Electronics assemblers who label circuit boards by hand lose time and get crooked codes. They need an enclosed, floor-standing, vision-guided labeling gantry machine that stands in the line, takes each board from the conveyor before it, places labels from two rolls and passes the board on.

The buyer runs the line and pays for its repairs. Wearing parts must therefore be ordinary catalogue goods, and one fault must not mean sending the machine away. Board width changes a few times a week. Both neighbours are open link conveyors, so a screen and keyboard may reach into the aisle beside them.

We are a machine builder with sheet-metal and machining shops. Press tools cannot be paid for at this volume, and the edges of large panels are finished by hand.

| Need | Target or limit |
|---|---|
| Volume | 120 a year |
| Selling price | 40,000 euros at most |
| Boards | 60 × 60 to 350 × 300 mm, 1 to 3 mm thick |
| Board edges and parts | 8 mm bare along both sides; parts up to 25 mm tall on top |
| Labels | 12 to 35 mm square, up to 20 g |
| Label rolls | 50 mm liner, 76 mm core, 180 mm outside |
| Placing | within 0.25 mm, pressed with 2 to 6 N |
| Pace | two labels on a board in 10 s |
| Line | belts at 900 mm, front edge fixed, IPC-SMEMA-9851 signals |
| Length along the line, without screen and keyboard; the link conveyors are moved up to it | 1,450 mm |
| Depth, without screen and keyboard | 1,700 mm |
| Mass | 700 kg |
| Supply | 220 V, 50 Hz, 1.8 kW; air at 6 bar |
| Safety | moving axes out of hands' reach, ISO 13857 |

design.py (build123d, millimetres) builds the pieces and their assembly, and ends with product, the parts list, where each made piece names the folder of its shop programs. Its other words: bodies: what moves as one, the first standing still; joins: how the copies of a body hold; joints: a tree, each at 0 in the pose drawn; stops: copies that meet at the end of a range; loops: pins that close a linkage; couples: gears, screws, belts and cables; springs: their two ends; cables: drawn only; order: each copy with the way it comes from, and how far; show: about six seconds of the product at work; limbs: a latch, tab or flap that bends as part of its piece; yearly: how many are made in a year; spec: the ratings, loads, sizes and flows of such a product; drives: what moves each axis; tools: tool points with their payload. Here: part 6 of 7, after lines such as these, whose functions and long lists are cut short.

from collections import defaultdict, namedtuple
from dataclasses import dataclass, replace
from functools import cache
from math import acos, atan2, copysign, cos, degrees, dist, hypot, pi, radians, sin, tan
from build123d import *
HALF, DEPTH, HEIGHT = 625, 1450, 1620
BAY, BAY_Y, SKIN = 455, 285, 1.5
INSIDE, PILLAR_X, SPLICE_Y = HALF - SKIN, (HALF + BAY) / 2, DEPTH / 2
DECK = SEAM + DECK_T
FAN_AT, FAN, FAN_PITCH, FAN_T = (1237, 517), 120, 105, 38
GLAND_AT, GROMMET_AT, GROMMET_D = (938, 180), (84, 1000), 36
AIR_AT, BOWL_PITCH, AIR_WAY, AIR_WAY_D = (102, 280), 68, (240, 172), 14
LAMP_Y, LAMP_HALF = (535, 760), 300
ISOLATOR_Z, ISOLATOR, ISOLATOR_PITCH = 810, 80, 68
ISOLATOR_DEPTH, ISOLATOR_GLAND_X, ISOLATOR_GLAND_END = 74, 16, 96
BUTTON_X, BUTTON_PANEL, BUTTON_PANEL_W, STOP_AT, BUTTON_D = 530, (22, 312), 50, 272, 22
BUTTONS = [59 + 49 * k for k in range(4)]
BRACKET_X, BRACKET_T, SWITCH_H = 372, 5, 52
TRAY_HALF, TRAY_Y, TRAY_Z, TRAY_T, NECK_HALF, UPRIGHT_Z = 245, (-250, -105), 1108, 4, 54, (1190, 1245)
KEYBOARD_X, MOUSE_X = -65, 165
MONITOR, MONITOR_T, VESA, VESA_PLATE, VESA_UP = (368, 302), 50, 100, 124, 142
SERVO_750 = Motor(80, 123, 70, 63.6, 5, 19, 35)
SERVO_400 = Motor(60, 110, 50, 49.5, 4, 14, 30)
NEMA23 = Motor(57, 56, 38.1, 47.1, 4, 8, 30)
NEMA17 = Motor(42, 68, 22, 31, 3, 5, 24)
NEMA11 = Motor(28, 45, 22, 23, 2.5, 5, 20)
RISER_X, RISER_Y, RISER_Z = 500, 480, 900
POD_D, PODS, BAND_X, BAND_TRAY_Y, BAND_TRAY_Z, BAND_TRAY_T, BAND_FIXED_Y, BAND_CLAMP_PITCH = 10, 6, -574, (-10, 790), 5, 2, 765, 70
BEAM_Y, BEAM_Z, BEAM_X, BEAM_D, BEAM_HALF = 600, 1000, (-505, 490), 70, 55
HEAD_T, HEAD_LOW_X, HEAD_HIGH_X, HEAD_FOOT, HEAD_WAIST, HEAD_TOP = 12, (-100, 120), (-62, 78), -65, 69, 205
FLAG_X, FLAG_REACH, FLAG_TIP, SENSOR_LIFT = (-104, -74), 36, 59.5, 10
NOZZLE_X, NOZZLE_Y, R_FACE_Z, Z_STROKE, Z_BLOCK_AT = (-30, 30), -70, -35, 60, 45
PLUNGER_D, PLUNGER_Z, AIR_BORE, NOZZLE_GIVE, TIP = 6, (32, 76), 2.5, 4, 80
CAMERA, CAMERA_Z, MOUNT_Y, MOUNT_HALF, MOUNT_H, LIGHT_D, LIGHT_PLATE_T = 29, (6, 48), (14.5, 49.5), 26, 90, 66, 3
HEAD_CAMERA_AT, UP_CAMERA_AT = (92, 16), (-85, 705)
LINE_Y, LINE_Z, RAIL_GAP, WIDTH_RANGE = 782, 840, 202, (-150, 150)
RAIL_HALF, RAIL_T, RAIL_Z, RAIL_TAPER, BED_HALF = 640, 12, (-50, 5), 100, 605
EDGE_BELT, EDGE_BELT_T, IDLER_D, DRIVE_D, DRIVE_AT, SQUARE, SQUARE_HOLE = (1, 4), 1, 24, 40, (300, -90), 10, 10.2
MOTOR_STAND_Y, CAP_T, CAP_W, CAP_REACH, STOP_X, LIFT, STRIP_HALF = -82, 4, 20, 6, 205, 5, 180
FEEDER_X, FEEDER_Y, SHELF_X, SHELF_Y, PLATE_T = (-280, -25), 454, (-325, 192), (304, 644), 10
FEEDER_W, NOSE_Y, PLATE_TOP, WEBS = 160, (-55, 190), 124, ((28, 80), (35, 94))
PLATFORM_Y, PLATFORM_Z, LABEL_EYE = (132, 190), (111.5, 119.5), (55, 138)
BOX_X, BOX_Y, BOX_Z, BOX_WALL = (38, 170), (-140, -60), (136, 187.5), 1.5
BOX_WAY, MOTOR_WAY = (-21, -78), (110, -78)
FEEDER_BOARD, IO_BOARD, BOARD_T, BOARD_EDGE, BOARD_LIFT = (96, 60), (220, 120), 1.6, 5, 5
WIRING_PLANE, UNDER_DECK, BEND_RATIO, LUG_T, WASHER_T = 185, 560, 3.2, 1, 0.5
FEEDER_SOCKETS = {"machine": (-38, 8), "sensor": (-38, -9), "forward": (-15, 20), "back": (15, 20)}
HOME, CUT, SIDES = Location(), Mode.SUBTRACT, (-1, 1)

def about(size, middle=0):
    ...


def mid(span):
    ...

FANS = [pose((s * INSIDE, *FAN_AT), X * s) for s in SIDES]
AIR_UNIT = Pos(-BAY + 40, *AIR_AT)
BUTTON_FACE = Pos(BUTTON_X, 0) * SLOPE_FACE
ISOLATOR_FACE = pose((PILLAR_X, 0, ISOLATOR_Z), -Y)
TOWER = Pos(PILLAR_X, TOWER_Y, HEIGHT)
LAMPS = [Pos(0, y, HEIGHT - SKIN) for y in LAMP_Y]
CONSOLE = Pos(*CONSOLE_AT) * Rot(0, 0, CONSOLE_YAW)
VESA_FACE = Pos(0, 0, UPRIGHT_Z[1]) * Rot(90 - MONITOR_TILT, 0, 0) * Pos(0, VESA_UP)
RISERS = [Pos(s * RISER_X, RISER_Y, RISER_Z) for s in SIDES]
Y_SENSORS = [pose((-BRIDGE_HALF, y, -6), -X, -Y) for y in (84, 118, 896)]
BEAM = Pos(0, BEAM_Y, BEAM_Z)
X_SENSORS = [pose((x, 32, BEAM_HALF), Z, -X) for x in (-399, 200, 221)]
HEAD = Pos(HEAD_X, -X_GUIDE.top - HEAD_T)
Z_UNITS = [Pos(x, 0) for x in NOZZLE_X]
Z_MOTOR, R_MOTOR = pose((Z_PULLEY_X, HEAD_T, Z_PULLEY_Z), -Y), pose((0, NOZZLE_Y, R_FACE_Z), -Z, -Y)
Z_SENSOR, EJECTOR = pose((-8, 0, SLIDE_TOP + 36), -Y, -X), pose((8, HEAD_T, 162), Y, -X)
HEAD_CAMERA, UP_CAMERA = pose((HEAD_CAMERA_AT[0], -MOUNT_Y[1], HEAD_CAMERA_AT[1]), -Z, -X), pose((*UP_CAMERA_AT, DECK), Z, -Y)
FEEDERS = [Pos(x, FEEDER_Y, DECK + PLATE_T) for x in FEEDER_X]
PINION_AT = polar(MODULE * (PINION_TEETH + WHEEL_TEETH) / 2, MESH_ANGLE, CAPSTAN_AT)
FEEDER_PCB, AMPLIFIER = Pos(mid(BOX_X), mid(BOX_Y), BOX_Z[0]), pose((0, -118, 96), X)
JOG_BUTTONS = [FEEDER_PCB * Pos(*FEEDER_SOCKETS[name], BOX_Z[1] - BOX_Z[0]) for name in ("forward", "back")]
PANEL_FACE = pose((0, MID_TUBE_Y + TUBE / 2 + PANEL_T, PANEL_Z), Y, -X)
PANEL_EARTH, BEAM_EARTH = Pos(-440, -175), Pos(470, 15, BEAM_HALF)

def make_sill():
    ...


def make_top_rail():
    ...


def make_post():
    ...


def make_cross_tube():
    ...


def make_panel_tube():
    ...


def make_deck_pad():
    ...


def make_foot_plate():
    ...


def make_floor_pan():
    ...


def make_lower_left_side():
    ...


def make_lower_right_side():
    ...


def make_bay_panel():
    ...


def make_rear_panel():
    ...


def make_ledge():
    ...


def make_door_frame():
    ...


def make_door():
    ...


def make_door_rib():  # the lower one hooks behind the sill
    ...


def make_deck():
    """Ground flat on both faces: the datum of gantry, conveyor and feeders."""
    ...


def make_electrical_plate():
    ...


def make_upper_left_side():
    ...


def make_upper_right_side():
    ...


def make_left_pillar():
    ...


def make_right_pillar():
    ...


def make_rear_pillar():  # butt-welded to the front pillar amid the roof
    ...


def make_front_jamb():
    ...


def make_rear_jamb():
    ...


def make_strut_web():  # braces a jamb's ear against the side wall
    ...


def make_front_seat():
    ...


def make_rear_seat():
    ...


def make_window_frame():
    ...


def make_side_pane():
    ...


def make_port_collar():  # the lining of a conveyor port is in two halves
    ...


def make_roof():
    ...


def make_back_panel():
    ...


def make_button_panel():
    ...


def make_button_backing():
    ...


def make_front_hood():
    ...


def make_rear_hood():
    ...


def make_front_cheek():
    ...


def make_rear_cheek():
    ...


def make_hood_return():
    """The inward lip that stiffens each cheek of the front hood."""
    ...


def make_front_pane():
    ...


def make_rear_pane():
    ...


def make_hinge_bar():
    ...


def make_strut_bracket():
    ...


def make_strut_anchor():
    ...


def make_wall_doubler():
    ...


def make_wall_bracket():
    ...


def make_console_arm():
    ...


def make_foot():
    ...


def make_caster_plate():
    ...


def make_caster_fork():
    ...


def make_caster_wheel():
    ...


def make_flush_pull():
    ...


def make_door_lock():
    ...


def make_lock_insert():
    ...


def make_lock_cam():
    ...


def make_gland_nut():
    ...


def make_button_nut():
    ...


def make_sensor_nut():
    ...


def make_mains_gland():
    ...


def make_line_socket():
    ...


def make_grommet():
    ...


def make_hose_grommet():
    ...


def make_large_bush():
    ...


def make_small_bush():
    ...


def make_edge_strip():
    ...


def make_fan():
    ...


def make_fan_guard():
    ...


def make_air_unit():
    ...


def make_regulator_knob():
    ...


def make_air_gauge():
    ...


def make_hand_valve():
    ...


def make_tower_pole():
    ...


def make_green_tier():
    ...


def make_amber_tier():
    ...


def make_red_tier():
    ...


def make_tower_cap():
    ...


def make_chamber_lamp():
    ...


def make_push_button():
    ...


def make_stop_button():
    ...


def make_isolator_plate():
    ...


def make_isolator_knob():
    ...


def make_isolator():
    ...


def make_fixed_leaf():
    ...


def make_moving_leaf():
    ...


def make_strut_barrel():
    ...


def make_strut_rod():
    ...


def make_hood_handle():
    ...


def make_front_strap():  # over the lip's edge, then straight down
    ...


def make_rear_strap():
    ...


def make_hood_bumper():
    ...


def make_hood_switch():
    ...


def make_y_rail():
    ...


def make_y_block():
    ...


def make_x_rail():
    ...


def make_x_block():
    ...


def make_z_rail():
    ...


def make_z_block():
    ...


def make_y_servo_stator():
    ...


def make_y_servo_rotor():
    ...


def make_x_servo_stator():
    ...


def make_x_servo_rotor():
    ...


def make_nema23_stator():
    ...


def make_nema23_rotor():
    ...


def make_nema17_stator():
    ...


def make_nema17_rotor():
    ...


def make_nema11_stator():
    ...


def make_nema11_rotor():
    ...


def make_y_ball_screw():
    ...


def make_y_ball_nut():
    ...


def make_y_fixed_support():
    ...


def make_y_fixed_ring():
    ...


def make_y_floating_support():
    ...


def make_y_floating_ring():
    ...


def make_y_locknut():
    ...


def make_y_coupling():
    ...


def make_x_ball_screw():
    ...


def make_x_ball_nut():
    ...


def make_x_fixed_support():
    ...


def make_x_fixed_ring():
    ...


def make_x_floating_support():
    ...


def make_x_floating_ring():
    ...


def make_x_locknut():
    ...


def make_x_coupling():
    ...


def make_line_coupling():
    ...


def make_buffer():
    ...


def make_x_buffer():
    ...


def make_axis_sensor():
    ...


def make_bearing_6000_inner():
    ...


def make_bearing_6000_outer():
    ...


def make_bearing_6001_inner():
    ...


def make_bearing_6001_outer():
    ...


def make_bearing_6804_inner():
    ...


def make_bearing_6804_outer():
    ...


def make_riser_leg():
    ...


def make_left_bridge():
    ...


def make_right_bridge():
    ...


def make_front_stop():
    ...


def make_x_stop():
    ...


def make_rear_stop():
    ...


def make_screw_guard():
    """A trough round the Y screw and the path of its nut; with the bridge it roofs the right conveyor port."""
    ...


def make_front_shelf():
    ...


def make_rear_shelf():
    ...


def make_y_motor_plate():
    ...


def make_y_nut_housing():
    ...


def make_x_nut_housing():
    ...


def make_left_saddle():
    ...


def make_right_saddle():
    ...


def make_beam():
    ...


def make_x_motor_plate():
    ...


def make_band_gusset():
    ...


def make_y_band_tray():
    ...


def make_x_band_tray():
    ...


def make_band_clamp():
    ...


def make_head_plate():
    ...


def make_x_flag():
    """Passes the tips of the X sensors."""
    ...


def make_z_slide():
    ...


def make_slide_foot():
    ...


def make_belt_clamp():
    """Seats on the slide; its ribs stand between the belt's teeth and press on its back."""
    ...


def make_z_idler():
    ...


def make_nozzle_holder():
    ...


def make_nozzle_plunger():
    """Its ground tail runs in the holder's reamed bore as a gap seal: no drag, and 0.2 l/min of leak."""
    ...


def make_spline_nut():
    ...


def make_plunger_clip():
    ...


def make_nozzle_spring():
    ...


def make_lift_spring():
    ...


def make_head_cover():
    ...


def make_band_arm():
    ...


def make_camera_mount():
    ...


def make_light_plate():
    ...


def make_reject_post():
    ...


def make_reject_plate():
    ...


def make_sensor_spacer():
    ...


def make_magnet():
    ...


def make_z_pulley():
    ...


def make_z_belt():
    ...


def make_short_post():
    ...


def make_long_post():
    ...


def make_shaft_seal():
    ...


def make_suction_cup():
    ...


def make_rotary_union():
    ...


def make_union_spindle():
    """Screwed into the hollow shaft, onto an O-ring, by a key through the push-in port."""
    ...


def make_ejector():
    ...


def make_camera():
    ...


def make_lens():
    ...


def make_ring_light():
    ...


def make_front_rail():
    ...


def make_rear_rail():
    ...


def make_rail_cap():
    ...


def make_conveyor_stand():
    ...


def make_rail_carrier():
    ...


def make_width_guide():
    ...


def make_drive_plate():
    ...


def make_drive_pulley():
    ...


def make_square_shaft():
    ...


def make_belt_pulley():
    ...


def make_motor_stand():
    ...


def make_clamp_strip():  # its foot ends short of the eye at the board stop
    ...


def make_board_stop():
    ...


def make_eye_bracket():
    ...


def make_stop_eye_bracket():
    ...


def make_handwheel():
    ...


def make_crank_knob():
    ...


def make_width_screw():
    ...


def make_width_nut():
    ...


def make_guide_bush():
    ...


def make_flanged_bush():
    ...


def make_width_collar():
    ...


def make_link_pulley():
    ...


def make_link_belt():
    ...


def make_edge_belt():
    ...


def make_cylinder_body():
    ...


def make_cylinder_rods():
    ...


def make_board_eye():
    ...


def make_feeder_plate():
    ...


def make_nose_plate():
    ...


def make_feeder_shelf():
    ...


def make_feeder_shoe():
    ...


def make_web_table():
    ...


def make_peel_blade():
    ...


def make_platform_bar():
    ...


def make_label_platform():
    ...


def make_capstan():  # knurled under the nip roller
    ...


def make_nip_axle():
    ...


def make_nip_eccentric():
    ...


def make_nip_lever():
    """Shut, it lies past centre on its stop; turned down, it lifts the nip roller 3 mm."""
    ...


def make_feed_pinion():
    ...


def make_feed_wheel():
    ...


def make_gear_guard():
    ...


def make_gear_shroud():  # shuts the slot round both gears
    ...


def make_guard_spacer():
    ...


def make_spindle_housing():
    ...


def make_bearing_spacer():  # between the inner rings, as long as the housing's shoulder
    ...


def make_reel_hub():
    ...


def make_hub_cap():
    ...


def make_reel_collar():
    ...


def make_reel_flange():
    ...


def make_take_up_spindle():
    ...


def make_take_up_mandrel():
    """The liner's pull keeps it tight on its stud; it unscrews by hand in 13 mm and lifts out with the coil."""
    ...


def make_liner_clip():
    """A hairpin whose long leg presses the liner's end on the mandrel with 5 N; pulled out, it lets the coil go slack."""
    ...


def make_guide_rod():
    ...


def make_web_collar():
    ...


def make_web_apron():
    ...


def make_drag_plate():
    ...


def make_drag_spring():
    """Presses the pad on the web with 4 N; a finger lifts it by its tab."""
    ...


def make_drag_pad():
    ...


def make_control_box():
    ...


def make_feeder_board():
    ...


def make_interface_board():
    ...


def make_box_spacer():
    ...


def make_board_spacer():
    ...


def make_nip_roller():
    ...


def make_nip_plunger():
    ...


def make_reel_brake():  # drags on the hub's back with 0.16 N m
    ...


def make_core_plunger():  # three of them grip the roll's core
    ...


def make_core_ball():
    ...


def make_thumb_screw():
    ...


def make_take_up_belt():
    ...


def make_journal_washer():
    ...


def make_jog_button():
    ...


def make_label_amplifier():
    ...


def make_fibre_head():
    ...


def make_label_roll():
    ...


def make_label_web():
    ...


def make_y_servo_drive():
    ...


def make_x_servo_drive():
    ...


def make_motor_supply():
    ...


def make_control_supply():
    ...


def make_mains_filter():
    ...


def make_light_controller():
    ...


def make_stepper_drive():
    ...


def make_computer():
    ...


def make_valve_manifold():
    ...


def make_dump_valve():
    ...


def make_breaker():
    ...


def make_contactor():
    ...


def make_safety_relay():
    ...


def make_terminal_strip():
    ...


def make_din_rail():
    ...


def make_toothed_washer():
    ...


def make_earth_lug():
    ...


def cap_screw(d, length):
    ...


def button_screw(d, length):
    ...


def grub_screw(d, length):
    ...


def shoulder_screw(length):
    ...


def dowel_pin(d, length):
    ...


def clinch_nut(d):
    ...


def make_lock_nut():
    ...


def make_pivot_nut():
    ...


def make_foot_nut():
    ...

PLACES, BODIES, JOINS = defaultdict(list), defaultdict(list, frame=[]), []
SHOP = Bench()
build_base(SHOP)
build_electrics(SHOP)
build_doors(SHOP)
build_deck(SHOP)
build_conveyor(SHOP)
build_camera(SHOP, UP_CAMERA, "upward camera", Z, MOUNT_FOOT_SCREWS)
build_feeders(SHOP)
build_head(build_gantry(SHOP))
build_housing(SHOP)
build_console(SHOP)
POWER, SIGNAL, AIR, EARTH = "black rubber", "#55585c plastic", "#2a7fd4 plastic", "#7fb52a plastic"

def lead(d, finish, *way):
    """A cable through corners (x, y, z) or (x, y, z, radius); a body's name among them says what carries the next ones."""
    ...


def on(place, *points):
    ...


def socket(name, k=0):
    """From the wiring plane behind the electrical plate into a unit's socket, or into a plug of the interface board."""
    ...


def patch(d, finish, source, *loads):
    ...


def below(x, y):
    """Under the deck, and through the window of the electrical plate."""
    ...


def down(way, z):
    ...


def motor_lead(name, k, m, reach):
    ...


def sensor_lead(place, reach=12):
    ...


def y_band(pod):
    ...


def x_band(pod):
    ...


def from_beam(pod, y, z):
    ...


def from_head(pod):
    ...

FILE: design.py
def wire_cabinet():
    (gland_y, gland_z), pillar = GLAND_AT, lambda x, z: [(x, 170, z), (x, 170, DECK + 60), *down("console", DECK + 60)]
    isolator = lambda x: on(ISOLATOR_FACE, (x, 0, -ISOLATOR_GLAND_END), (x, 0, -130)) + down("console", ISOLATOR_Z)
    inlet = isolator(ISOLATOR_GLAND_X)[:3]
    lead(8, POWER, *inlet, (*inlet[2][:2], gland_z), (inlet[2][0], gland_y, gland_z), (HALF, gland_y, gland_z), (HALF + 60, gland_y, gland_z), (HALF + 22, 1225, 88), (BAY - 60, 1225, 88), (150, 1300, 4), (150, DEPTH, 4))
    lead(8, POWER, *isolator(-ISOLATOR_GLAND_X), *socket("Breaker"))
    plate, front_door, rear_door, _, left, right = (on(lug, (0, 15, LUG_T), (0, 15, 40)) for lug in PLACES["Earth lug"])
    slack = lambda way, s: [*way, *[(way[1][0], way[1][1] + s * dy, way[1][2] - dz, 20) for dy, dz in ((40, 0), (40, 200), (90, 200), (90, -60))]]  # the door can be set down
    for way in ([plate[0], *on(PANEL_FACE * PANEL_EARTH, (0, 15, WIRING_PLANE))], slack(front_door, 1) + below(0, SPLICE_Y), slack(rear_door, -1), left + down("band", left[1][2]), right + down("console", right[1][2])):
        lead(3, EARTH, *way, *socket("Terminal strip"))
    patch(6, POWER, ["Breaker"], ["Mains filter"])
    patch(6, POWER, ["Terminal strip"], ["Mains filter"], ["Control supply"], ["Computer"], ["Contactor", 1])
    patch(6, POWER, ["Contactor"], ["Contactor", 1], ["Y servo drive"], ["X servo drive"], ["Motor supply"])
    stop_relay, hood_relay = ["Safety relay", 0], ["Safety relay", 1]
    patch(4, POWER, ["Motor supply"], *[["Stepper drive", k] for k in range(5)])
    patch(4, POWER, ["Control supply"], ["supply"], ["Light controller"], stop_relay)
    patch(4, POWER, stop_relay, hood_relay, ["Stepper drive", 5], ["Stepper drive", 6])
    patch(3, SIGNAL, hood_relay, ["Contactor"], ["Contactor", 1], ["Dump valve"], ["Computer"])
    patch(8, AIR, ["Dump valve"], ["Valve manifold"])
    for place, name in zip(PLACES["Line socket"], ("downstream", "upstream")):
        lead(5, SIGNAL, *on(place, (0, 0, -14), (0, 0, -90)), *socket(name))
    patch(4, SIGNAL, ["Computer"], ["computer"], ["Light controller"], ["Y servo drive"], ["X servo drive"], *[["Stepper drive", k] for k in range(7)])
    patch(4, SIGNAL, ["valves"], ["Valve manifold"])
    for n, fan in enumerate(FANS, 1):
        lead(3, POWER, *on(fan, (0, 0, -FAN_T), (0, 0, -FAN_T - 30)), (fan.position.X * 0.8, 1300, FAN_AT[1]), *socket(f"fan {n}"))
    back = lambda y, depth: on(BUTTON_FACE, (0, y, SKIN - depth), (0, y, -depth - 12))
    *commands, reset = BUTTONS
    for low, high in zip(commands, commands[1:]):
        for pin in about(8):
            lead(3, SIGNAL, *on(Pos(pin, 0), *back(high - 4, 40), *back(low + 4, 40)[::-1]))
    for way, x, end in ((back(commands[0] - 4, 40), BUTTON_X - 8, ["buttons"]), (back(reset - 4, 40), BUTTON_X - 16, stop_relay), (back(reset + 4, 40), BUTTON_X - 24, hood_relay),
                        (back(STOP_AT, 45), BUTTON_X + 38, stop_relay), (on(TOWER, (0, 0, 0), (0, 0, -60)), PILLAR_X, ["tower"])):
        lead(4, SIGNAL, *way, *pillar(x, way[-1][2]), *socket(*end))
    inward = lambda dy, dz: ["frame", *[(x, GROMMET_AT[0] + dy, GROMMET_AT[1] + dz) for x in (HALF + 30, 590 + dy + 2 * dz)], *pillar(590 + dy + 2 * dz, GROMMET_AT[1] + dz)]
    for d, dz, end in ((8, 0, "Computer"), (4, -7, "Control supply")):
        lead(d, POWER, "console", *on(CONSOLE * VESA_FACE, *[(100 - 3 * dz, y, 12) for y in (35 - MONITOR[1] / 2, -230)]), *on(CONSOLE, (10, 12, 1155 + dz)), *inward(0, dz), *socket(end))
    for x, y, dy in ((KEYBOARD_X - 20, mid(TRAY_Y) + 67, -7), (MOUSE_X, mid(TRAY_Y) + 39, 7)):
        lead(3, POWER, "console", *on(CONSOLE, (x, y, TRAY_Z + 8), (x, -60, TRAY_Z + 8), (0, -20, TRAY_Z + 8)), *inward(dy, 0), *socket("Computer"))
    corner = lambda k: [(-430 - k, 1330, HEIGHT - 45), (-500 - k, 1428, HEIGHT - 110, 80), (-500 - k, 1428, DECK + 40), (-440, 1412, DECK + 40), (-440, 1280, DECK + 40), *down("band", DECK + 40)]
    for k, place in enumerate(PLACES["Hood switch"]):
        x, y, z = (place * Pos(0, 0, -SWITCH_H)).position
        lead(4, POWER, (x, y, z), (x, y, z - 25), (-430 - 5 * k, y, z - 25), (-430 - 5 * k, y + 30, HEIGHT - 45), *corner(5 * k), *socket(*hood_relay))
    ends = [on(lamp, (-LAMP_HALF, y, -20), (-LAMP_HALF - 30, y, -20)) for lamp in LAMPS for y in (-5, 5)]
    lead(4, "white plastic", *ends[1], *ends[2][::-1])
    lead(4, "white plastic", *ends[3], (-425, LAMP_Y[1] + 5, HEIGHT - 45), *corner(-5), *socket("lamps"))
    (x, y, z), (way_y, way_z) = on(AIR_UNIT, (0, BOWL_PITCH + 40, 0))[0], AIR_WAY
    lead(8, POWER, (x, y, z), (x, y + 66, z, 40), (x, way_y, way_z), (-505, way_y, way_z), (-505, way_y + 60, z), (-505, 1300, z), *socket("Dump valve"))


def wire_line():
    lead(6, POWER, *motor_lead("Nema23", 0, NEMA23, 35), *down("conveyor", LINE_Z + DRIVE_AT[1]), *socket("Stepper drive", 4))
    for n, place in enumerate(PLACES["Board eye"], 1):
        x, y, z = on(place, (0, 0, 30))[0]
        turn = [(x, y, z - 11)] if abs(x) < HALF else [(x, y, z - 42, 17), (x, y - 36, z - 42, 17), (x, y - 36, z - 5)]
        lead(3, SIGNAL, (x, y, z), *turn, (x - copysign(60, x), *turn[-1][1:]), (x - copysign(90, x), y + 10, DECK + 14), (200, y + 10, DECK + 14), *down("conveyor", DECK + 14), *socket(f"eye {n}"))
    for place, body in zip(PLACES["Cylinder body"], 3 * ["frame"] + 3 * ["width"]):
        for u, d, finish, end in [*[(port, 4, AIR, "Valve manifold") for port in about(14)], (0, 3, SIGNAL, "Computer")]:
            x, y, z = on(place, (u, 12, -92))[0]
            slack = [(x - 250, y, DECK + 18, 40), (x - 250, y - 110, DECK + 18, 40), "frame", (150, y - 110, DECK + 18)] if body == "width" else []
            lead(d, finish, body, (x, y, z), (x, y, DECK + 18), *slack, *down("conveyor", DECK + 18), *socket(end))
    lead(6, SIGNAL, *on(UP_CAMERA, (0, 0, CAMERA_Z[0])), *below(*UP_CAMERA_AT), *socket("Computer"))
    lead(3, POWER, *on(UP_CAMERA, (-LIGHT_D / 2, 0, MOUNT_H + 12), (-46, 0, MOUNT_H + 12), (-46, 0, 14), (-46, 220, 14)), *down("conveyor", DECK + 14), *socket("Light controller"))
    for n, place in enumerate(FEEDERS, 1):
        plug = lambda name: on(place * FEEDER_PCB, *[(*FEEDER_SOCKETS[name], BOARD_LIFT + BOARD_T + up) for up in (0, 14)])
        level, (_, y, z) = BOX_Z[0] + BOARD_LIFT + BOARD_T + 14, AMPLIFIER.position
        box, motor = on(place, (*BOX_WAY, PLATE_TOP - 40), (*MOTOR_WAY, PINION_AT[1]))
        lead(6, POWER, *motor_lead("Nema23", n, NEMA23, 30), motor, *below(*motor[:2]), *socket("Stepper drive", 4 + n))
        lead(4, POWER, *plug("machine"), (box[0], *plug("machine")[1][1:]), box, *below(*box[:2]), *socket(f"feeder {n}"))
        lead(3, POWER, *on(place, (7, y - 18, z), (7, y - 32, z), (7, y - 32, level), (7, mid(BOX_Y) + FEEDER_SOCKETS["sensor"][1], level)), *plug("sensor")[::-1])
        lead(2, POWER, *on(place, (7, y + 18, z + 8), (7, y + 50, z + 8), (7, 0, z + 9), (7, 90, z + 9), (7, LABEL_EYE[1], 78), (*LABEL_EYE, 78), (*LABEL_EYE, PLATFORM_Z[0] - 20)))
        for button, name in zip(JOG_BUTTONS, ("forward", "back")):
            for pin in about(2.5):
                lead(1.5, SIGNAL, *on(place * button, (pin, 0, -16)), *on(Pos(pin, 0), plug(name)[0]))

def wire_gantry():
    way = motor_lead("Y servo", 0, SERVO_750, 35)
    lead(8, POWER, *way, *down("console", way[1][2]), *socket("Y servo drive"))
    for place in Y_SENSORS:
        start, (x, y, z) = sensor_lead(RISERS[1] * place)
        lead(3, SIGNAL, start, (x, y, z), (x, RISER_Y - 30, z), *down("console", z), *socket("Y servo drive"))
    start, (x, y, z) = motor_lead("X servo", 0, SERVO_400, 30)
    rear, top = BEAM_Y + BEAM_D - 8, BEAM_Z + BEAM_HALF + 5
    lead(8, POWER, "y", start, (x, y, z), (x, y, top), (x, rear, top), *from_beam(0, rear, top), *socket("X servo drive"))
    way = on(BEAM * BEAM_EARTH, (0, 15, 2.5), (0, 40, 2.5))
    lead(3, EARTH, "y", *way, *from_beam(1, *way[1][1:]), *socket("Terminal strip"))
    for place in X_SENSORS:
        way = sensor_lead(BEAM * place)
        lead(3, POWER, "y", *way, *from_beam(1, *way[1][1:]), *socket("X servo drive"))
    head = BEAM * HEAD
    for k, (side, unit) in enumerate(zip(SIDES, Z_UNITS)):
        x, flank, slide, ejector = NOZZLE_X[k], HEAD_HIGH_X[k] + 12 * side, f"z{k + 1}", head * unit * EJECTOR
        lead(4, POWER, "x", *motor_lead("Nema17", k, NEMA17, 42), *from_head(2 + k), *socket("Stepper drive", k))
        lead(3, POWER, "x", *sensor_lead(head * unit * Z_SENSOR * Pos(0, 0, SENSOR_LIFT), 104), *on(head, (flank, -6 - SENSOR_LIFT, HEAD_TOP + 19), (flank, 40, 185), (flank, 90, 185)), *from_head(2 + k), *socket("Stepper drive", k))
        way = motor_lead("Nema11", k, NEMA11, 14)
        lead(4, POWER, slide, *way, *on(head, (x - 34, NOZZLE_Y, 265), (flank, NOZZLE_Y + 45, 265)), "x", *on(head, (flank, NOZZLE_Y + 45, 175), (flank, 90, 175)), *from_head(2 + k), *socket("Stepper drive", 2 + k))
        lead(3, SIGNAL, "x", *on(ejector, (-7, -10, 36), (-7, -10, 85)), *from_head(4), *socket(f"ejector {k + 1}"))
        lead(4, AIR, "x", *on(ejector, (7, -10, 36), (7, -10, 85)), *from_head(4), *socket("Valve manifold"))
        union, port = R_FACE_Z + NEMA11.length + 18, (unit * EJECTOR * Pos(-25 * side, 0, 12)).position
        lead(4, AIR, slide, *on(head, (x, NOZZLE_Y, union), (x, NOZZLE_Y, 255), (flank + 6 * side, NOZZLE_Y + 35, 255)), "x", *on(head, (flank + 6 * side, NOZZLE_Y + 35, port.Z), (flank + 6 * side, port.Y, port.Z), port))
    lead(5, SIGNAL, "x", *on(head * HEAD_CAMERA, (0, 0, CAMERA_Z[0]), (0, 0, -178), (0, 140, -178)), *from_head(5), *socket("Computer"))
    lead(3, POWER, "x", *on(head * HEAD_CAMERA, (0, -LIGHT_D / 2, MOUNT_H + 12), (0, -46, MOUNT_H + 12), (0, -46, -183), (0, 140, -183)), *from_head(5), *socket("Light controller"))
    for pod in range(PODS):
        lead(POD_D, "white plastic", *y_band(pod))
        lead(POD_D, "white plastic", *x_band(pod))


wire_cabinet()
wire_line()
wire_gantry()

MAIN_AXES = ("y", "x", "z1", "r1", "z2", "r2")

# One cycle: board in, label fed and picked, shown to the camera, turned and pressed down
NOZZLE_HOME = (BEAM * HEAD * Z_UNITS[0] * R_MOTOR * Pos(0, 0, TIP)).position


def over(x, y):
    return {"x": round(x - NOZZLE_HOME.X), "y": round(y - NOZZLE_HOME.Y)}


PICK = (FEEDER_X[0] + LABEL_EYE[0], FEEDER_Y + LABEL_EYE[1])
NOZZLE_PITCH, PRESS, LABEL_T = NOZZLE_X[1] - NOZZLE_X[0], 1, 0.1
PICK_Z, PLACE_Z = (round(z + LABEL_T - PRESS - NOZZLE_HOME.Z, 1) for z in (DECK + PLATE_T + PLATFORM_Z[1], LINE_Z + RAIL_Z[1]))
SHOW = [
    {"move": {**over(*PICK), "conveyor": 720, "board stop": LIFT, "rear board stop": LIFT, "feed 1": 140, "reel 1": -20}, "seconds": 1},
    {"move": {"z1": PICK_Z, "nozzle 1": PRESS, "front clamp": LIFT, "rear clamp": LIFT}, "seconds": 0.3},
    {"move": {"z1": 0, "nozzle 1": 0}, "seconds": 0.3},
    {"move": {**over(PICK[0] - NOZZLE_PITCH, PICK[1]), "feed 1": 280, "reel 1": -40}, "seconds": 0.3},
    {"move": {"z2": PICK_Z, "nozzle 2": PRESS}, "seconds": 0.3},
    {"move": {"z2": 0, "nozzle 2": 0}, "seconds": 0.3},
    {"move": over(*UP_CAMERA_AT), "seconds": 0.5},
    {"light": True, "seconds": 0.2},
    {"move": {**over(UP_CAMERA_AT[0] - NOZZLE_PITCH, UP_CAMERA_AT[1]), "r1": 180}, "seconds": 0.3},
    {"move": {**over(120, LINE_Y + 160), "r2": -90}, "seconds": 0.6},
    {"move": {"z1": PLACE_Z, "nozzle 1": PRESS}, "seconds": 0.3},
    {"move": {"z1": 0, "nozzle 1": 0}, "seconds": 0.3},
    {"move": over(-160, LINE_Y + 60), "seconds": 0.5},
    {"move": {"z2": PLACE_Z, "nozzle 2": PRESS}, "seconds": 0.3},
    {"move": {"z2": 0, "nozzle 2": 0}, "seconds": 0.3},
    {"move": {"x": 0, "y": 0, "r1": 0, "r2": 0, "front clamp": 0, "rear clamp": 0, "board stop": 0, "rear board stop": 0, "conveyor": 1440}, "seconds": 0.9},
]

if __name__ == "__main__":
    assembly = Compound(children=[
        *[place * make_sill() for place in PLACES["Sill"]],  # Sill
        *[place * make_cross_tube() for place in PLACES["Cross tube"]],  # Cross tube
        *[place * make_panel_tube() for place in PLACES["Panel tube"]],  # Panel tube
        *[place * make_post() for place in PLACES["Post"]],  # Post
        *[place * make_top_rail() for place in PLACES["Top rail"]],  # Top rail
        *[place * make_deck_pad() for place in PLACES["Deck pad"]],  # Deck pad
        *[place * make_foot_plate() for place in PLACES["Foot plate"]],  # Foot plate
        *[place * make_floor_pan() for place in PLACES["Floor pan"]],  # Floor pan
        *[place * make_bay_panel() for place in PLACES["Bay panel"]],  # Bay panel
        *[place * make_rear_panel() for place in PLACES["Rear panel"]],  # Rear panel
        *[place * clinch_nut(5) for place in PLACES["Clinch nut M5"]],  # Clinch nut M5
        *[place * make_door_frame() for place in PLACES["Door frame"]],  # Door frame
        *[place * make_lower_left_side() for place in PLACES["Lower left side"]],  # Lower left side
        *[place * make_ledge() for place in PLACES["Ledge"]],  # Ledge
        *[place * make_lower_right_side() for place in PLACES["Lower right side"]],  # Lower right side
        *[place * make_foot() for place in PLACES["Foot"]],  # Foot
        *[place * make_foot_nut() for place in PLACES["Foot nut"]],  # Foot nut
        *[place * make_caster_plate() for place in PLACES["Caster plate"]],  # Caster plate
        *[place * make_caster_fork() for place in PLACES["Caster fork"]],  # Caster fork
        *[place * make_caster_wheel() for place in PLACES["Caster wheel"]],  # Caster wheel
        *[place * cap_screw(8, 12) for place in PLACES["Cap screw M8x12"]],  # Cap screw M8x12
        *[place * make_fan() for place in PLACES["Fan"]],  # Fan
        *[place * make_fan_guard() for place in PLACES["Fan guard"]],  # Fan guard
        *[place * button_screw(4, 12) for place in PLACES["Button screw M4x12"]],  # Button screw M4x12
        *[place * make_mains_gland() for place in PLACES["Mains gland"]],  # Mains gland
        *[place * make_gland_nut() for place in PLACES["Gland nut"]],  # Gland nut
        *[place * make_line_socket() for place in PLACES["Line socket"]],  # Line socket
        *[place * make_lock_nut() for place in PLACES["Lock nut"]],  # Lock nut
        *[place * make_hose_grommet() for place in PLACES["Hose grommet"]],  # Hose grommet
        *[place * make_air_unit() for place in PLACES["Air unit"]],  # Air unit
        *[place * cap_screw(5, 10) for place in PLACES["Cap screw M5x10"]],  # Cap screw M5x10
        *[place * make_regulator_knob() for place in PLACES["Regulator knob"]],  # Regulator knob
        *[place * make_air_gauge() for place in PLACES["Air gauge"]],  # Air gauge
        *[place * make_hand_valve() for place in PLACES["Hand valve"]],  # Hand valve
        *[place * make_electrical_plate() for place in PLACES["Electrical plate"]],  # Electrical plate
        *[place * make_edge_strip() for place in PLACES["Edge strip"]],  # Edge strip
        *[place * make_y_servo_drive() for place in PLACES["Y servo drive"]],  # Y servo drive
        *[place * cap_screw(4, 8) for place in PLACES["Cap screw M4x8"]],  # Cap screw M4x8
        *[place * make_x_servo_drive() for place in PLACES["X servo drive"]],  # X servo drive
        *[place * make_motor_supply() for place in PLACES["Motor supply"]],  # Motor supply
        *[place * make_control_supply() for place in PLACES["Control supply"]],  # Control supply
        *[place * make_mains_filter() for place in PLACES["Mains filter"]],  # Mains filter
        *[place * make_light_controller() for place in PLACES["Light controller"]],  # Light controller
        *[place * make_stepper_drive() for place in PLACES["Stepper drive"]],  # Stepper drive
        *[place * make_computer() for place in PLACES["Computer"]],  # Computer
        *[place * make_valve_manifold() for place in PLACES["Valve manifold"]],  # Valve manifold
        *[place * make_dump_valve() for place in PLACES["Dump valve"]],  # Dump valve
        *[place * make_din_rail() for place in PLACES["Din rail"]],  # Din rail
        *[place * make_breaker() for place in PLACES["Breaker"]],  # Breaker
        *[place * make_contactor() for place in PLACES["Contactor"]],  # Contactor
        *[place * make_safety_relay() for place in PLACES["Safety relay"]],  # Safety relay
        *[place * make_terminal_strip() for place in PLACES["Terminal strip"]],  # Terminal strip
        *[place * make_toothed_washer() for place in PLACES["Toothed washer"]],  # Toothed washer
        *[place * make_earth_lug() for place in PLACES["Earth lug"]],  # Earth lug
        *[place * make_board_spacer() for place in PLACES["Board spacer"]],  # Board spacer
        *[place * make_interface_board() for place in PLACES["Interface board"]],  # Interface board
        *[place * cap_screw(3, 12) for place in PLACES["Cap screw M3x12"]],  # Cap screw M3x12
        *[place * cap_screw(4, 10) for place in PLACES["Cap screw M4x10"]],  # Cap screw M4x10
        *[place * make_door() for place in PLACES["Door"]],  # Door
        *[place * make_door_rib() for place in PLACES["Door rib"]],  # Door rib
        *[place * clinch_nut(4) for place in PLACES["Clinch nut M4"]],  # Clinch nut M4
        *[place * make_flush_pull() for place in PLACES["Flush pull"]],  # Flush pull
        *[place * make_door_lock() for place in PLACES["Door lock"]],  # Door lock
        *[place * make_lock_insert() for place in PLACES["Lock insert"]],  # Lock insert
        *[place * make_lock_cam() for place in PLACES["Lock cam"]],  # Lock cam
        *[place * button_screw(6, 10) for place in PLACES["Button screw M6x10"]],  # Button screw M6x10
        *[place * make_deck() for place in PLACES["Deck"]],  # Deck
        *[place * make_small_bush() for place in PLACES["Small bush"]],  # Small bush
        *[place * make_large_bush() for place in PLACES["Large bush"]],  # Large bush
        *[place * make_reject_post() for place in PLACES["Reject post"]],  # Reject post
        *[place * cap_screw(6, 25) for place in PLACES["Cap screw M6x25"]],  # Cap screw M6x25
        *[place * make_magnet() for place in PLACES["Magnet"]],  # Magnet
        *[place * make_reject_plate() for place in PLACES["Reject plate"]],  # Reject plate
        *[place * cap_screw(8, 25) for place in PLACES["Cap screw M8x25"]],  # Cap screw M8x25
        *[place * make_front_rail() for place in PLACES["Front rail"]],  # Front rail
        *[place * make_drive_plate() for place in PLACES["Drive plate"]],  # Drive plate
        *[place * cap_screw(5, 20) for place in PLACES["Cap screw M5x20"]],  # Cap screw M5x20
        *[place * make_bearing_6804_outer() for place in PLACES["Bearing 6804 outer"]],  # Bearing 6804 outer
        *[place * make_bearing_6804_inner() for place in PLACES["Bearing 6804 inner"]],  # Bearing 6804 inner
        *[place * make_drive_pulley() for place in PLACES["Drive pulley"]],  # Drive pulley
        *[place * make_belt_pulley() for place in PLACES["Belt pulley"]],  # Belt pulley
        *[place * shoulder_screw(10) for place in PLACES["Shoulder screw 6x10"]],  # Shoulder screw 6x10
        *[place * make_edge_belt() for place in PLACES["Edge belt"]],  # Edge belt
        *[place * make_cylinder_body() for place in PLACES["Cylinder body"]],  # Cylinder body
        *[place * make_cylinder_rods() for place in PLACES["Cylinder rods"]],  # Cylinder rods
        *[place * cap_screw(4, 30) for place in PLACES["Cap screw M4x30"]],  # Cap screw M4x30
        *[place * make_clamp_strip() for place in PLACES["Clamp strip"]],  # Clamp strip
        *[place * cap_screw(3, 6) for place in PLACES["Cap screw M3x6"]],  # Cap screw M3x6
        *[place * make_board_stop() for place in PLACES["Board stop"]],  # Board stop
        *[place * cap_screw(3, 10) for place in PLACES["Cap screw M3x10"]],  # Cap screw M3x10
        *[place * make_rail_cap() for place in PLACES["Rail cap"]],  # Rail cap
        *[place * button_screw(4, 10) for place in PLACES["Button screw M4x10"]],  # Button screw M4x10
        *[place * make_eye_bracket() for place in PLACES["Eye bracket"]],  # Eye bracket
        *[place * make_board_eye() for place in PLACES["Board eye"]],  # Board eye
        *[place * make_sensor_nut() for place in PLACES["Sensor nut"]],  # Sensor nut
        *[place * make_stop_eye_bracket() for place in PLACES["Stop eye bracket"]],  # Stop eye bracket
        *[place * make_conveyor_stand() for place in PLACES["Conveyor stand"]],  # Conveyor stand
        *[place * make_flanged_bush() for place in PLACES["Flanged bush"]],  # Flanged bush
        *[place * cap_screw(5, 30) for place in PLACES["Cap screw M5x30"]],  # Cap screw M5x30
        *[place * make_width_guide() for place in PLACES["Width guide"]],  # Width guide
        *[place * grub_screw(5, 10) for place in PLACES["Set screw M5x10"]],  # Set screw M5x10
        *[place * make_width_collar() for place in PLACES["Width collar"]],  # Width collar
        *[place * make_rail_carrier() for place in PLACES["Rail carrier"]],  # Rail carrier
        *[place * make_guide_bush() for place in PLACES["Guide bush"]],  # Guide bush
        *[place * make_width_screw() for place in PLACES["Width screw"]],  # Width screw
        *[place * make_width_nut() for place in PLACES["Width nut"]],  # Width nut
        *[place * grub_screw(4, 8) for place in PLACES["Set screw M4x8"]],  # Set screw M4x8
        *[place * make_rear_rail() for place in PLACES["Rear rail"]],  # Rear rail
        *[place * make_square_shaft() for place in PLACES["Square shaft"]],  # Square shaft
        *[place * make_link_pulley() for place in PLACES["Link pulley"]],  # Link pulley
        *[place * grub_screw(3, 4) for place in PLACES["Set screw M3x4"]],  # Set screw M3x4
        *[place * make_link_belt() for place in PLACES["Link belt"]],  # Link belt
        *[place * make_handwheel() for place in PLACES["Handwheel"]],  # Handwheel
        *[place * grub_screw(4, 6) for place in PLACES["Set screw M4x6"]],  # Set screw M4x6
        *[place * make_crank_knob() for place in PLACES["Crank knob"]],  # Crank knob
        *[place * shoulder_screw(25) for place in PLACES["Shoulder screw 6x25"]],  # Shoulder screw 6x25
        *[place * make_line_coupling() for place in PLACES["Line coupling"]],  # Line coupling
        *[place * make_motor_stand() for place in PLACES["Motor stand"]],  # Motor stand
        *[place * cap_screw(5, 25) for place in PLACES["Cap screw M5x25"]],  # Cap screw M5x25
        *[place * make_nema23_stator() for place in PLACES["Nema23 stator"]],  # Nema23 stator
        *[place * make_nema23_rotor() for place in PLACES["Nema23 rotor"]],  # Nema23 rotor
        *[place * cap_screw(4, 14) for place in PLACES["Cap screw M4x14"]],  # Cap screw M4x14
        *[place * make_camera_mount() for place in PLACES["Camera mount"]],  # Camera mount
        *[place * make_camera() for place in PLACES["Camera"]],  # Camera
        *[place * cap_screw(3, 25) for place in PLACES["Cap screw M3x25"]],  # Cap screw M3x25
        *[place * make_lens() for place in PLACES["Lens"]],  # Lens
        *[place * cap_screw(5, 60) for place in PLACES["Cap screw M5x60"]],  # Cap screw M5x60
        *[place * make_light_plate() for place in PLACES["Light plate"]],  # Light plate
        *[place * make_ring_light() for place in PLACES["Ring light"]],  # Ring light
        *[place * cap_screw(3, 8) for place in PLACES["Cap screw M3x8"]],  # Cap screw M3x8
        *[place * make_feeder_shelf() for place in PLACES["Feeder shelf"]],  # Feeder shelf
        *[place * cap_screw(5, 12) for place in PLACES["Cap screw M5x12"]],  # Cap screw M5x12
        *[place * make_feeder_shoe() for place in PLACES["Feeder shoe"]],  # Feeder shoe
        *[place * make_feeder_plate() for place in PLACES["Feeder plate"]],  # Feeder plate
        *[place * cap_screw(5, 14) for place in PLACES["Cap screw M5x14"]],  # Cap screw M5x14
        *[place * make_bearing_6000_outer() for place in PLACES["Bearing 6000 outer"]],  # Bearing 6000 outer
        *[place * make_bearing_6000_inner() for place in PLACES["Bearing 6000 inner"]],  # Bearing 6000 inner
        *[place * make_capstan() for place in PLACES["Capstan"]],  # Capstan
        *[place * make_spindle_housing() for place in PLACES["Spindle housing"]],  # Spindle housing
        *[place * make_bearing_6001_outer() for place in PLACES["Bearing 6001 outer"]],  # Bearing 6001 outer
        *[place * make_bearing_6001_inner() for place in PLACES["Bearing 6001 inner"]],  # Bearing 6001 inner
        *[place * make_take_up_spindle() for place in PLACES["Take up spindle"]],  # Take up spindle
        *[place * make_bearing_spacer() for place in PLACES["Bearing spacer"]],  # Bearing spacer
        *[place * make_journal_washer() for place in PLACES["Journal washer"]],  # Journal washer
        *[place * grub_screw(8, 25) for place in PLACES["Set screw M8x25"]],  # Set screw M8x25
        *[place * make_take_up_mandrel() for place in PLACES["Take up mandrel"]],  # Take up mandrel
        *[place * make_liner_clip() for place in PLACES["Liner clip"]],  # Liner clip
        *[place * make_take_up_belt() for place in PLACES["Take up belt"]],  # Take up belt
        *[place * make_web_table() for place in PLACES["Web table"]],  # Web table
        *[place * cap_screw(4, 20) for place in PLACES["Cap screw M4x20"]],  # Cap screw M4x20
        *[place * make_platform_bar() for place in PLACES["Platform bar"]],  # Platform bar
        *[place * make_web_apron() for place in PLACES["Web apron"]],  # Web apron
        *[place * make_fibre_head() for place in PLACES["Fibre head"]],  # Fibre head
        *[place * make_label_amplifier() for place in PLACES["Label amplifier"]],  # Label amplifier
        *[place * cap_screw(3, 20) for place in PLACES["Cap screw M3x20"]],  # Cap screw M3x20
        *[place * make_nip_axle() for place in PLACES["Nip axle"]],  # Nip axle
        *[place * make_nip_eccentric() for place in PLACES["Nip eccentric"]],  # Nip eccentric
        *[place * make_nip_roller() for place in PLACES["Nip roller"]],  # Nip roller
        *[place * make_nose_plate() for place in PLACES["Nose plate"]],  # Nose plate
        *[place * make_nip_plunger() for place in PLACES["Nip plunger"]],  # Nip plunger
        *[place * make_nip_lever() for place in PLACES["Nip lever"]],  # Nip lever
        *[place * make_peel_blade() for place in PLACES["Peel blade"]],  # Peel blade
        *[place * button_screw(4, 8) for place in PLACES["Button screw M4x8"]],  # Button screw M4x8
        *[place * make_label_platform() for place in PLACES["Label platform"]],  # Label platform
        *[place * cap_screw(4, 12) for place in PLACES["Cap screw M4x12"]],  # Cap screw M4x12
        *[place * make_feed_wheel() for place in PLACES["Feed wheel"]],  # Feed wheel
        *[place * make_feed_pinion() for place in PLACES["Feed pinion"]],  # Feed pinion
        *[place * make_guide_rod() for place in PLACES["Guide rod"]],  # Guide rod
        *[place * cap_screw(6, 20) for place in PLACES["Cap screw M6x20"]],  # Cap screw M6x20
        *[place * make_web_collar() for place in PLACES["Web collar"]],  # Web collar
        *[place * grub_screw(3, 6) for place in PLACES["Set screw M3x6"]],  # Set screw M3x6
        *[place * make_drag_plate() for place in PLACES["Drag plate"]],  # Drag plate
        *[place * make_drag_spring() for place in PLACES["Drag spring"]],  # Drag spring
        *[place * button_screw(3, 6) for place in PLACES["Button screw M3x6"]],  # Button screw M3x6
        *[place * make_drag_pad() for place in PLACES["Drag pad"]],  # Drag pad
        *[place * make_feeder_board() for place in PLACES["Feeder board"]],  # Feeder board
        *[place * make_box_spacer() for place in PLACES["Box spacer"]],  # Box spacer
        *[place * make_control_box() for place in PLACES["Control box"]],  # Control box
        *[place * make_jog_button() for place in PLACES["Jog button"]],  # Jog button
        *[place * cap_screw(4, 60) for place in PLACES["Cap screw M4x60"]],  # Cap screw M4x60
        *[place * make_reel_hub() for place in PLACES["Reel hub"]],  # Reel hub
        *[place * make_reel_brake() for place in PLACES["Reel brake"]],  # Reel brake
        *[place * make_hub_cap() for place in PLACES["Hub cap"]],  # Hub cap
        *[place * make_reel_collar() for place in PLACES["Reel collar"]],  # Reel collar
        *[place * make_reel_flange() for place in PLACES["Reel flange"]],  # Reel flange
        *[place * button_screw(3, 12) for place in PLACES["Button screw M3x12"]],  # Button screw M3x12
        *[place * make_thumb_screw() for place in PLACES["Thumb screw"]],  # Thumb screw
        *[place * make_core_plunger() for place in PLACES["Core plunger"]],  # Core plunger
        *[place * make_core_ball() for place in PLACES["Core ball"]],  # Core ball
        *[place * make_label_roll() for place in PLACES["Label roll"]],  # Label roll
        *[place * make_guard_spacer() for place in PLACES["Guard spacer"]],  # Guard spacer
        *[place * make_gear_guard() for place in PLACES["Gear guard"]],  # Gear guard
        *[place * make_gear_shroud() for place in PLACES["Gear shroud"]],  # Gear shroud
        *[place * cap_screw(5, 35) for place in PLACES["Cap screw M5x35"]],  # Cap screw M5x35
        *[place * make_label_web() for place in PLACES["Label web"]],  # Label web
        *[place * cap_screw(6, 16) for place in PLACES["Cap screw M6x16"]],  # Cap screw M6x16
        *[place * dowel_pin(8, 20) for place in PLACES["Dowel 8x20"]],  # Dowel 8x20
        *[place * make_riser_leg() for place in PLACES["Riser leg"]],  # Riser leg
        *[place * cap_screw(10, 30) for place in PLACES["Cap screw M10x30"]],  # Cap screw M10x30
        *[place * make_left_bridge() for place in PLACES["Left bridge"]],  # Left bridge
        *[place * cap_screw(8, 60) for place in PLACES["Cap screw M8x60"]],  # Cap screw M8x60
        *[place * make_y_rail() for place in PLACES["Y rail"]],  # Y rail
        *[place * make_y_block() for place in PLACES["Y block"]],  # Y block
        *[place * make_right_bridge() for place in PLACES["Right bridge"]],  # Right bridge
        *[place * make_front_stop() for place in PLACES["Front stop"]],  # Front stop
        *[place * make_buffer() for place in PLACES["Buffer"]],  # Buffer
        *[place * button_screw(6, 16) for place in PLACES["Button screw M6x16"]],  # Button screw M6x16
        *[place * cap_screw(8, 30) for place in PLACES["Cap screw M8x30"]],  # Cap screw M8x30
        *[place * make_rear_stop() for place in PLACES["Rear stop"]],  # Rear stop
        *[place * dowel_pin(6, 14) for place in PLACES["Dowel 6x14"]],  # Dowel 6x14
        *[place * make_front_shelf() for place in PLACES["Front shelf"]],  # Front shelf
        *[place * cap_screw(8, 65) for place in PLACES["Cap screw M8x65"]],  # Cap screw M8x65
        *[place * make_rear_shelf() for place in PLACES["Rear shelf"]],  # Rear shelf
        *[place * make_screw_guard() for place in PLACES["Screw guard"]],  # Screw guard
        *[place * make_y_ball_screw() for place in PLACES["Y ball screw"]],  # Y ball screw
        *[place * make_y_ball_nut() for place in PLACES["Y ball nut"]],  # Y ball nut
        *[place * make_y_nut_housing() for place in PLACES["Y nut housing"]],  # Y nut housing
        *[place * make_y_fixed_support() for place in PLACES["Y fixed support"]],  # Y fixed support
        *[place * make_y_fixed_ring() for place in PLACES["Y fixed ring"]],  # Y fixed ring
        *[place * make_y_floating_support() for place in PLACES["Y floating support"]],  # Y floating support
        *[place * make_y_floating_ring() for place in PLACES["Y floating ring"]],  # Y floating ring
        *[place * make_y_locknut() for place in PLACES["Y locknut"]],  # Y locknut
        *[place * make_y_coupling() for place in PLACES["Y coupling"]],  # Y coupling
        *[place * cap_screw(5, 40) for place in PLACES["Cap screw M5x40"]],  # Cap screw M5x40
        *[place * make_y_motor_plate() for place in PLACES["Y motor plate"]],  # Y motor plate
        *[place * make_y_servo_stator() for place in PLACES["Y servo stator"]],  # Y servo stator
        *[place * make_y_servo_rotor() for place in PLACES["Y servo rotor"]],  # Y servo rotor
        *[place * make_axis_sensor() for place in PLACES["Axis sensor"]],  # Axis sensor
        *[place * cap_screw(3, 16) for place in PLACES["Cap screw M3x16"]],  # Cap screw M3x16
        *[place * make_y_band_tray() for place in PLACES["Y band tray"]],  # Y band tray
        *[place * make_band_clamp() for place in PLACES["Band clamp"]],  # Band clamp
        *[place * cap_screw(4, 25) for place in PLACES["Cap screw M4x25"]],  # Cap screw M4x25
        *[place * make_left_saddle() for place in PLACES["Left saddle"]],  # Left saddle
        *[place * make_right_saddle() for place in PLACES["Right saddle"]],  # Right saddle
        *[place * make_beam() for place in PLACES["Beam"]],  # Beam
        *[place * make_x_rail() for place in PLACES["X rail"]],  # X rail
        *[place * make_x_block() for place in PLACES["X block"]],  # X block
        *[place * make_x_ball_screw() for place in PLACES["X ball screw"]],  # X ball screw
        *[place * make_x_ball_nut() for place in PLACES["X ball nut"]],  # X ball nut
        *[place * make_x_nut_housing() for place in PLACES["X nut housing"]],  # X nut housing
        *[place * make_x_fixed_support() for place in PLACES["X fixed support"]],  # X fixed support
        *[place * make_x_fixed_ring() for place in PLACES["X fixed ring"]],  # X fixed ring
        *[place * make_x_floating_support() for place in PLACES["X floating support"]],  # X floating support
        *[place * make_x_floating_ring() for place in PLACES["X floating ring"]],  # X floating ring
        *[place * make_x_locknut() for place in PLACES["X locknut"]],  # X locknut
        *[place * make_x_coupling() for place in PLACES["X coupling"]],  # X coupling
        *[place * make_x_stop() for place in PLACES["X stop"]],  # X stop
        *[place * make_x_buffer() for place in PLACES["X buffer"]],  # X buffer
        *[place * make_x_motor_plate() for place in PLACES["X motor plate"]],  # X motor plate
        *[place * make_x_servo_stator() for place in PLACES["X servo stator"]],  # X servo stator
        *[place * make_x_servo_rotor() for place in PLACES["X servo rotor"]],  # X servo rotor
        *[place * make_band_gusset() for place in PLACES["Band gusset"]],  # Band gusset
        *[place * make_x_band_tray() for place in PLACES["X band tray"]],  # X band tray
        *[place * make_head_plate() for place in PLACES["Head plate"]],  # Head plate
        *[place * cap_screw(5, 16) for place in PLACES["Cap screw M5x16"]],  # Cap screw M5x16
        *[place * make_x_flag() for place in PLACES["X flag"]],  # X flag
        *[place * make_z_rail() for place in PLACES["Z rail"]],  # Z rail
        *[place * make_z_block() for place in PLACES["Z block"]],  # Z block
        *[place * make_nema17_stator() for place in PLACES["Nema17 stator"]],  # Nema17 stator
        *[place * make_nema17_rotor() for place in PLACES["Nema17 rotor"]],  # Nema17 rotor
        *[place * make_z_pulley() for place in PLACES["Z pulley"]],  # Z pulley
        *[place * make_z_idler() for place in PLACES["Z idler"]],  # Z idler
        *[place * shoulder_screw(16) for place in PLACES["Shoulder screw 6x16"]],  # Shoulder screw 6x16
        *[place * make_z_belt() for place in PLACES["Z belt"]],  # Z belt
        *[place * make_sensor_spacer() for place in PLACES["Sensor spacer"]],  # Sensor spacer
        *[place * cap_screw(3, 30) for place in PLACES["Cap screw M3x30"]],  # Cap screw M3x30
        *[place * make_z_slide() for place in PLACES["Z slide"]],  # Z slide
        *[place * make_slide_foot() for place in PLACES["Slide foot"]],  # Slide foot
        *[place * cap_screw(4, 16) for place in PLACES["Cap screw M4x16"]],  # Cap screw M4x16
        *[place * make_belt_clamp() for place in PLACES["Belt clamp"]],  # Belt clamp
        *[place * make_short_post() for place in PLACES["Short post"]],  # Short post
        *[place * make_long_post() for place in PLACES["Long post"]],  # Long post
        *[place * make_lift_spring() for place in PLACES["Lift spring"]],  # Lift spring
        *[place * make_nema11_stator() for place in PLACES["Nema11 stator"]],  # Nema11 stator
        *[place * make_nema11_rotor() for place in PLACES["Nema11 rotor"]],  # Nema11 rotor
        *[place * cap_screw(2.5, 12) for place in PLACES["Cap screw M2.5x12"]],  # Cap screw M2.5x12
        *[place * make_shaft_seal() for place in PLACES["Shaft seal"]],  # Shaft seal
        *[place * make_rotary_union() for place in PLACES["Rotary union"]],  # Rotary union
        *[place * make_union_spindle() for place in PLACES["Union spindle"]],  # Union spindle
        *[place * make_spline_nut() for place in PLACES["Spline nut"]],  # Spline nut
        *[place * make_nozzle_plunger() for place in PLACES["Nozzle plunger"]],  # Nozzle plunger
        *[place * make_plunger_clip() for place in PLACES["Plunger clip"]],  # Plunger clip
        *[place * make_suction_cup() for place in PLACES["Suction cup"]],  # Suction cup
        *[place * make_nozzle_spring() for place in PLACES["Nozzle spring"]],  # Nozzle spring
        *[place * make_nozzle_holder() for place in PLACES["Nozzle holder"]],  # Nozzle holder
        *[place * grub_screw(3, 5) for place in PLACES["Set screw M3x5"]],  # Set screw M3x5
        *[place * make_ejector() for place in PLACES["Ejector"]],  # Ejector
        *[place * cap_screw(4, 45) for place in PLACES["Cap screw M4x45"]],  # Cap screw M4x45
        *[place * make_head_cover() for place in PLACES["Head cover"]],  # Head cover
        *[place * button_screw(3, 8) for place in PLACES["Button screw M3x8"]],  # Button screw M3x8
        *[place * make_band_arm() for place in PLACES["Band arm"]],  # Band arm
        *[place * make_upper_left_side() for place in PLACES["Upper left side"]],  # Upper left side
        *[place * make_window_frame() for place in PLACES["Window frame"]],  # Window frame
        *[place * make_port_collar() for place in PLACES["Port collar"]],  # Port collar
        *[place * make_left_pillar() for place in PLACES["Left pillar"]],  # Left pillar
        *[place * make_rear_pillar() for place in PLACES["Rear pillar"]],  # Rear pillar
        *[place * make_front_jamb() for place in PLACES["Front jamb"]],  # Front jamb
        *[place * make_front_seat() for place in PLACES["Front seat"]],  # Front seat
        *[place * make_strut_web() for place in PLACES["Strut web"]],  # Strut web
        *[place * make_rear_jamb() for place in PLACES["Rear jamb"]],  # Rear jamb
        *[place * make_rear_seat() for place in PLACES["Rear seat"]],  # Rear seat
        *[place * make_strut_anchor() for place in PLACES["Strut anchor"]],  # Strut anchor
        *[place * make_side_pane() for place in PLACES["Side pane"]],  # Side pane
        *[place * make_upper_right_side() for place in PLACES["Upper right side"]],  # Upper right side
        *[place * make_wall_doubler() for place in PLACES["Wall doubler"]],  # Wall doubler
        *[place * make_right_pillar() for place in PLACES["Right pillar"]],  # Right pillar
        *[place * make_button_backing() for place in PLACES["Button backing"]],  # Button backing
        *[place * make_button_panel() for place in PLACES["Button panel"]],  # Button panel
        *[place * make_push_button() for place in PLACES["Push button"]],  # Push button
        *[place * make_button_nut() for place in PLACES["Button nut"]],  # Button nut
        *[place * make_stop_button() for place in PLACES["Stop button"]],  # Stop button
        *[place * make_isolator() for place in PLACES["Isolator"]],  # Isolator
        *[place * make_isolator_plate() for place in PLACES["Isolator plate"]],  # Isolator plate
        *[place * button_screw(4, 16) for place in PLACES["Button screw M4x16"]],  # Button screw M4x16
        *[place * make_isolator_knob() for place in PLACES["Isolator knob"]],  # Isolator knob
        *[place * make_tower_pole() for place in PLACES["Tower pole"]],  # Tower pole
        *[place * make_green_tier() for place in PLACES["Green tier"]],  # Green tier
        *[place * make_amber_tier() for place in PLACES["Amber tier"]],  # Amber tier
        *[place * make_red_tier() for place in PLACES["Red tier"]],  # Red tier
        *[place * make_tower_cap() for place in PLACES["Tower cap"]],  # Tower cap

        *[place * make_roof() for place in PLACES["Roof"]],  # Roof
        *[place * make_hinge_bar() for place in PLACES["Hinge bar"]],  # Hinge bar
        *[place * make_chamber_lamp() for place in PLACES["Chamber lamp"]],  # Chamber lamp
        *[place * make_back_panel() for place in PLACES["Back panel"]],  # Back panel
        *[place * button_screw(5, 8) for place in PLACES["Button screw M5x8"]],  # Button screw M5x8
        *[place * make_front_hood() for place in PLACES["Front hood"]],  # Front hood
        *[place * make_front_cheek() for place in PLACES["Front cheek"]],  # Front cheek
        *[place * make_hood_return() for place in PLACES["Hood return"]],  # Hood return
        *[place * make_front_pane() for place in PLACES["Front pane"]],  # Front pane
        *[place * make_hood_handle() for place in PLACES["Hood handle"]],  # Hood handle
        *[place * button_screw(6, 12) for place in PLACES["Button screw M6x12"]],  # Button screw M6x12
        *[place * make_front_strap() for place in PLACES["Front strap"]],  # Front strap
        *[place * make_strut_bracket() for place in PLACES["Strut bracket"]],  # Strut bracket
        *[place * make_hood_bumper() for place in PLACES["Hood bumper"]],  # Hood bumper
        *[place * make_fixed_leaf() for place in PLACES["Fixed leaf"]],  # Fixed leaf
        *[place * make_moving_leaf() for place in PLACES["Moving leaf"]],  # Moving leaf
        *[place * make_strut_barrel() for place in PLACES["Strut barrel"]],  # Strut barrel
        *[place * make_strut_rod() for place in PLACES["Strut rod"]],  # Strut rod
        *[place * button_screw(5, 12) for place in PLACES["Button screw M5x12"]],  # Button screw M5x12
        *[place * make_hood_switch() for place in PLACES["Hood switch"]],  # Hood switch
        *[place * make_rear_hood() for place in PLACES["Rear hood"]],  # Rear hood
        *[place * make_rear_cheek() for place in PLACES["Rear cheek"]],  # Rear cheek
        *[place * make_rear_pane() for place in PLACES["Rear pane"]],  # Rear pane
        *[place * make_rear_strap() for place in PLACES["Rear strap"]],  # Rear strap
        *[place * make_grommet() for place in PLACES["Grommet"]],  # Grommet
        *[place * make_wall_bracket() for place in PLACES["Wall bracket"]],  # Wall bracket
        *[place * make_console_arm() for place in PLACES["Console arm"]],  # Console arm
        *[place * make_pivot_nut() for place in PLACES["Pivot nut"]],  # Pivot nut
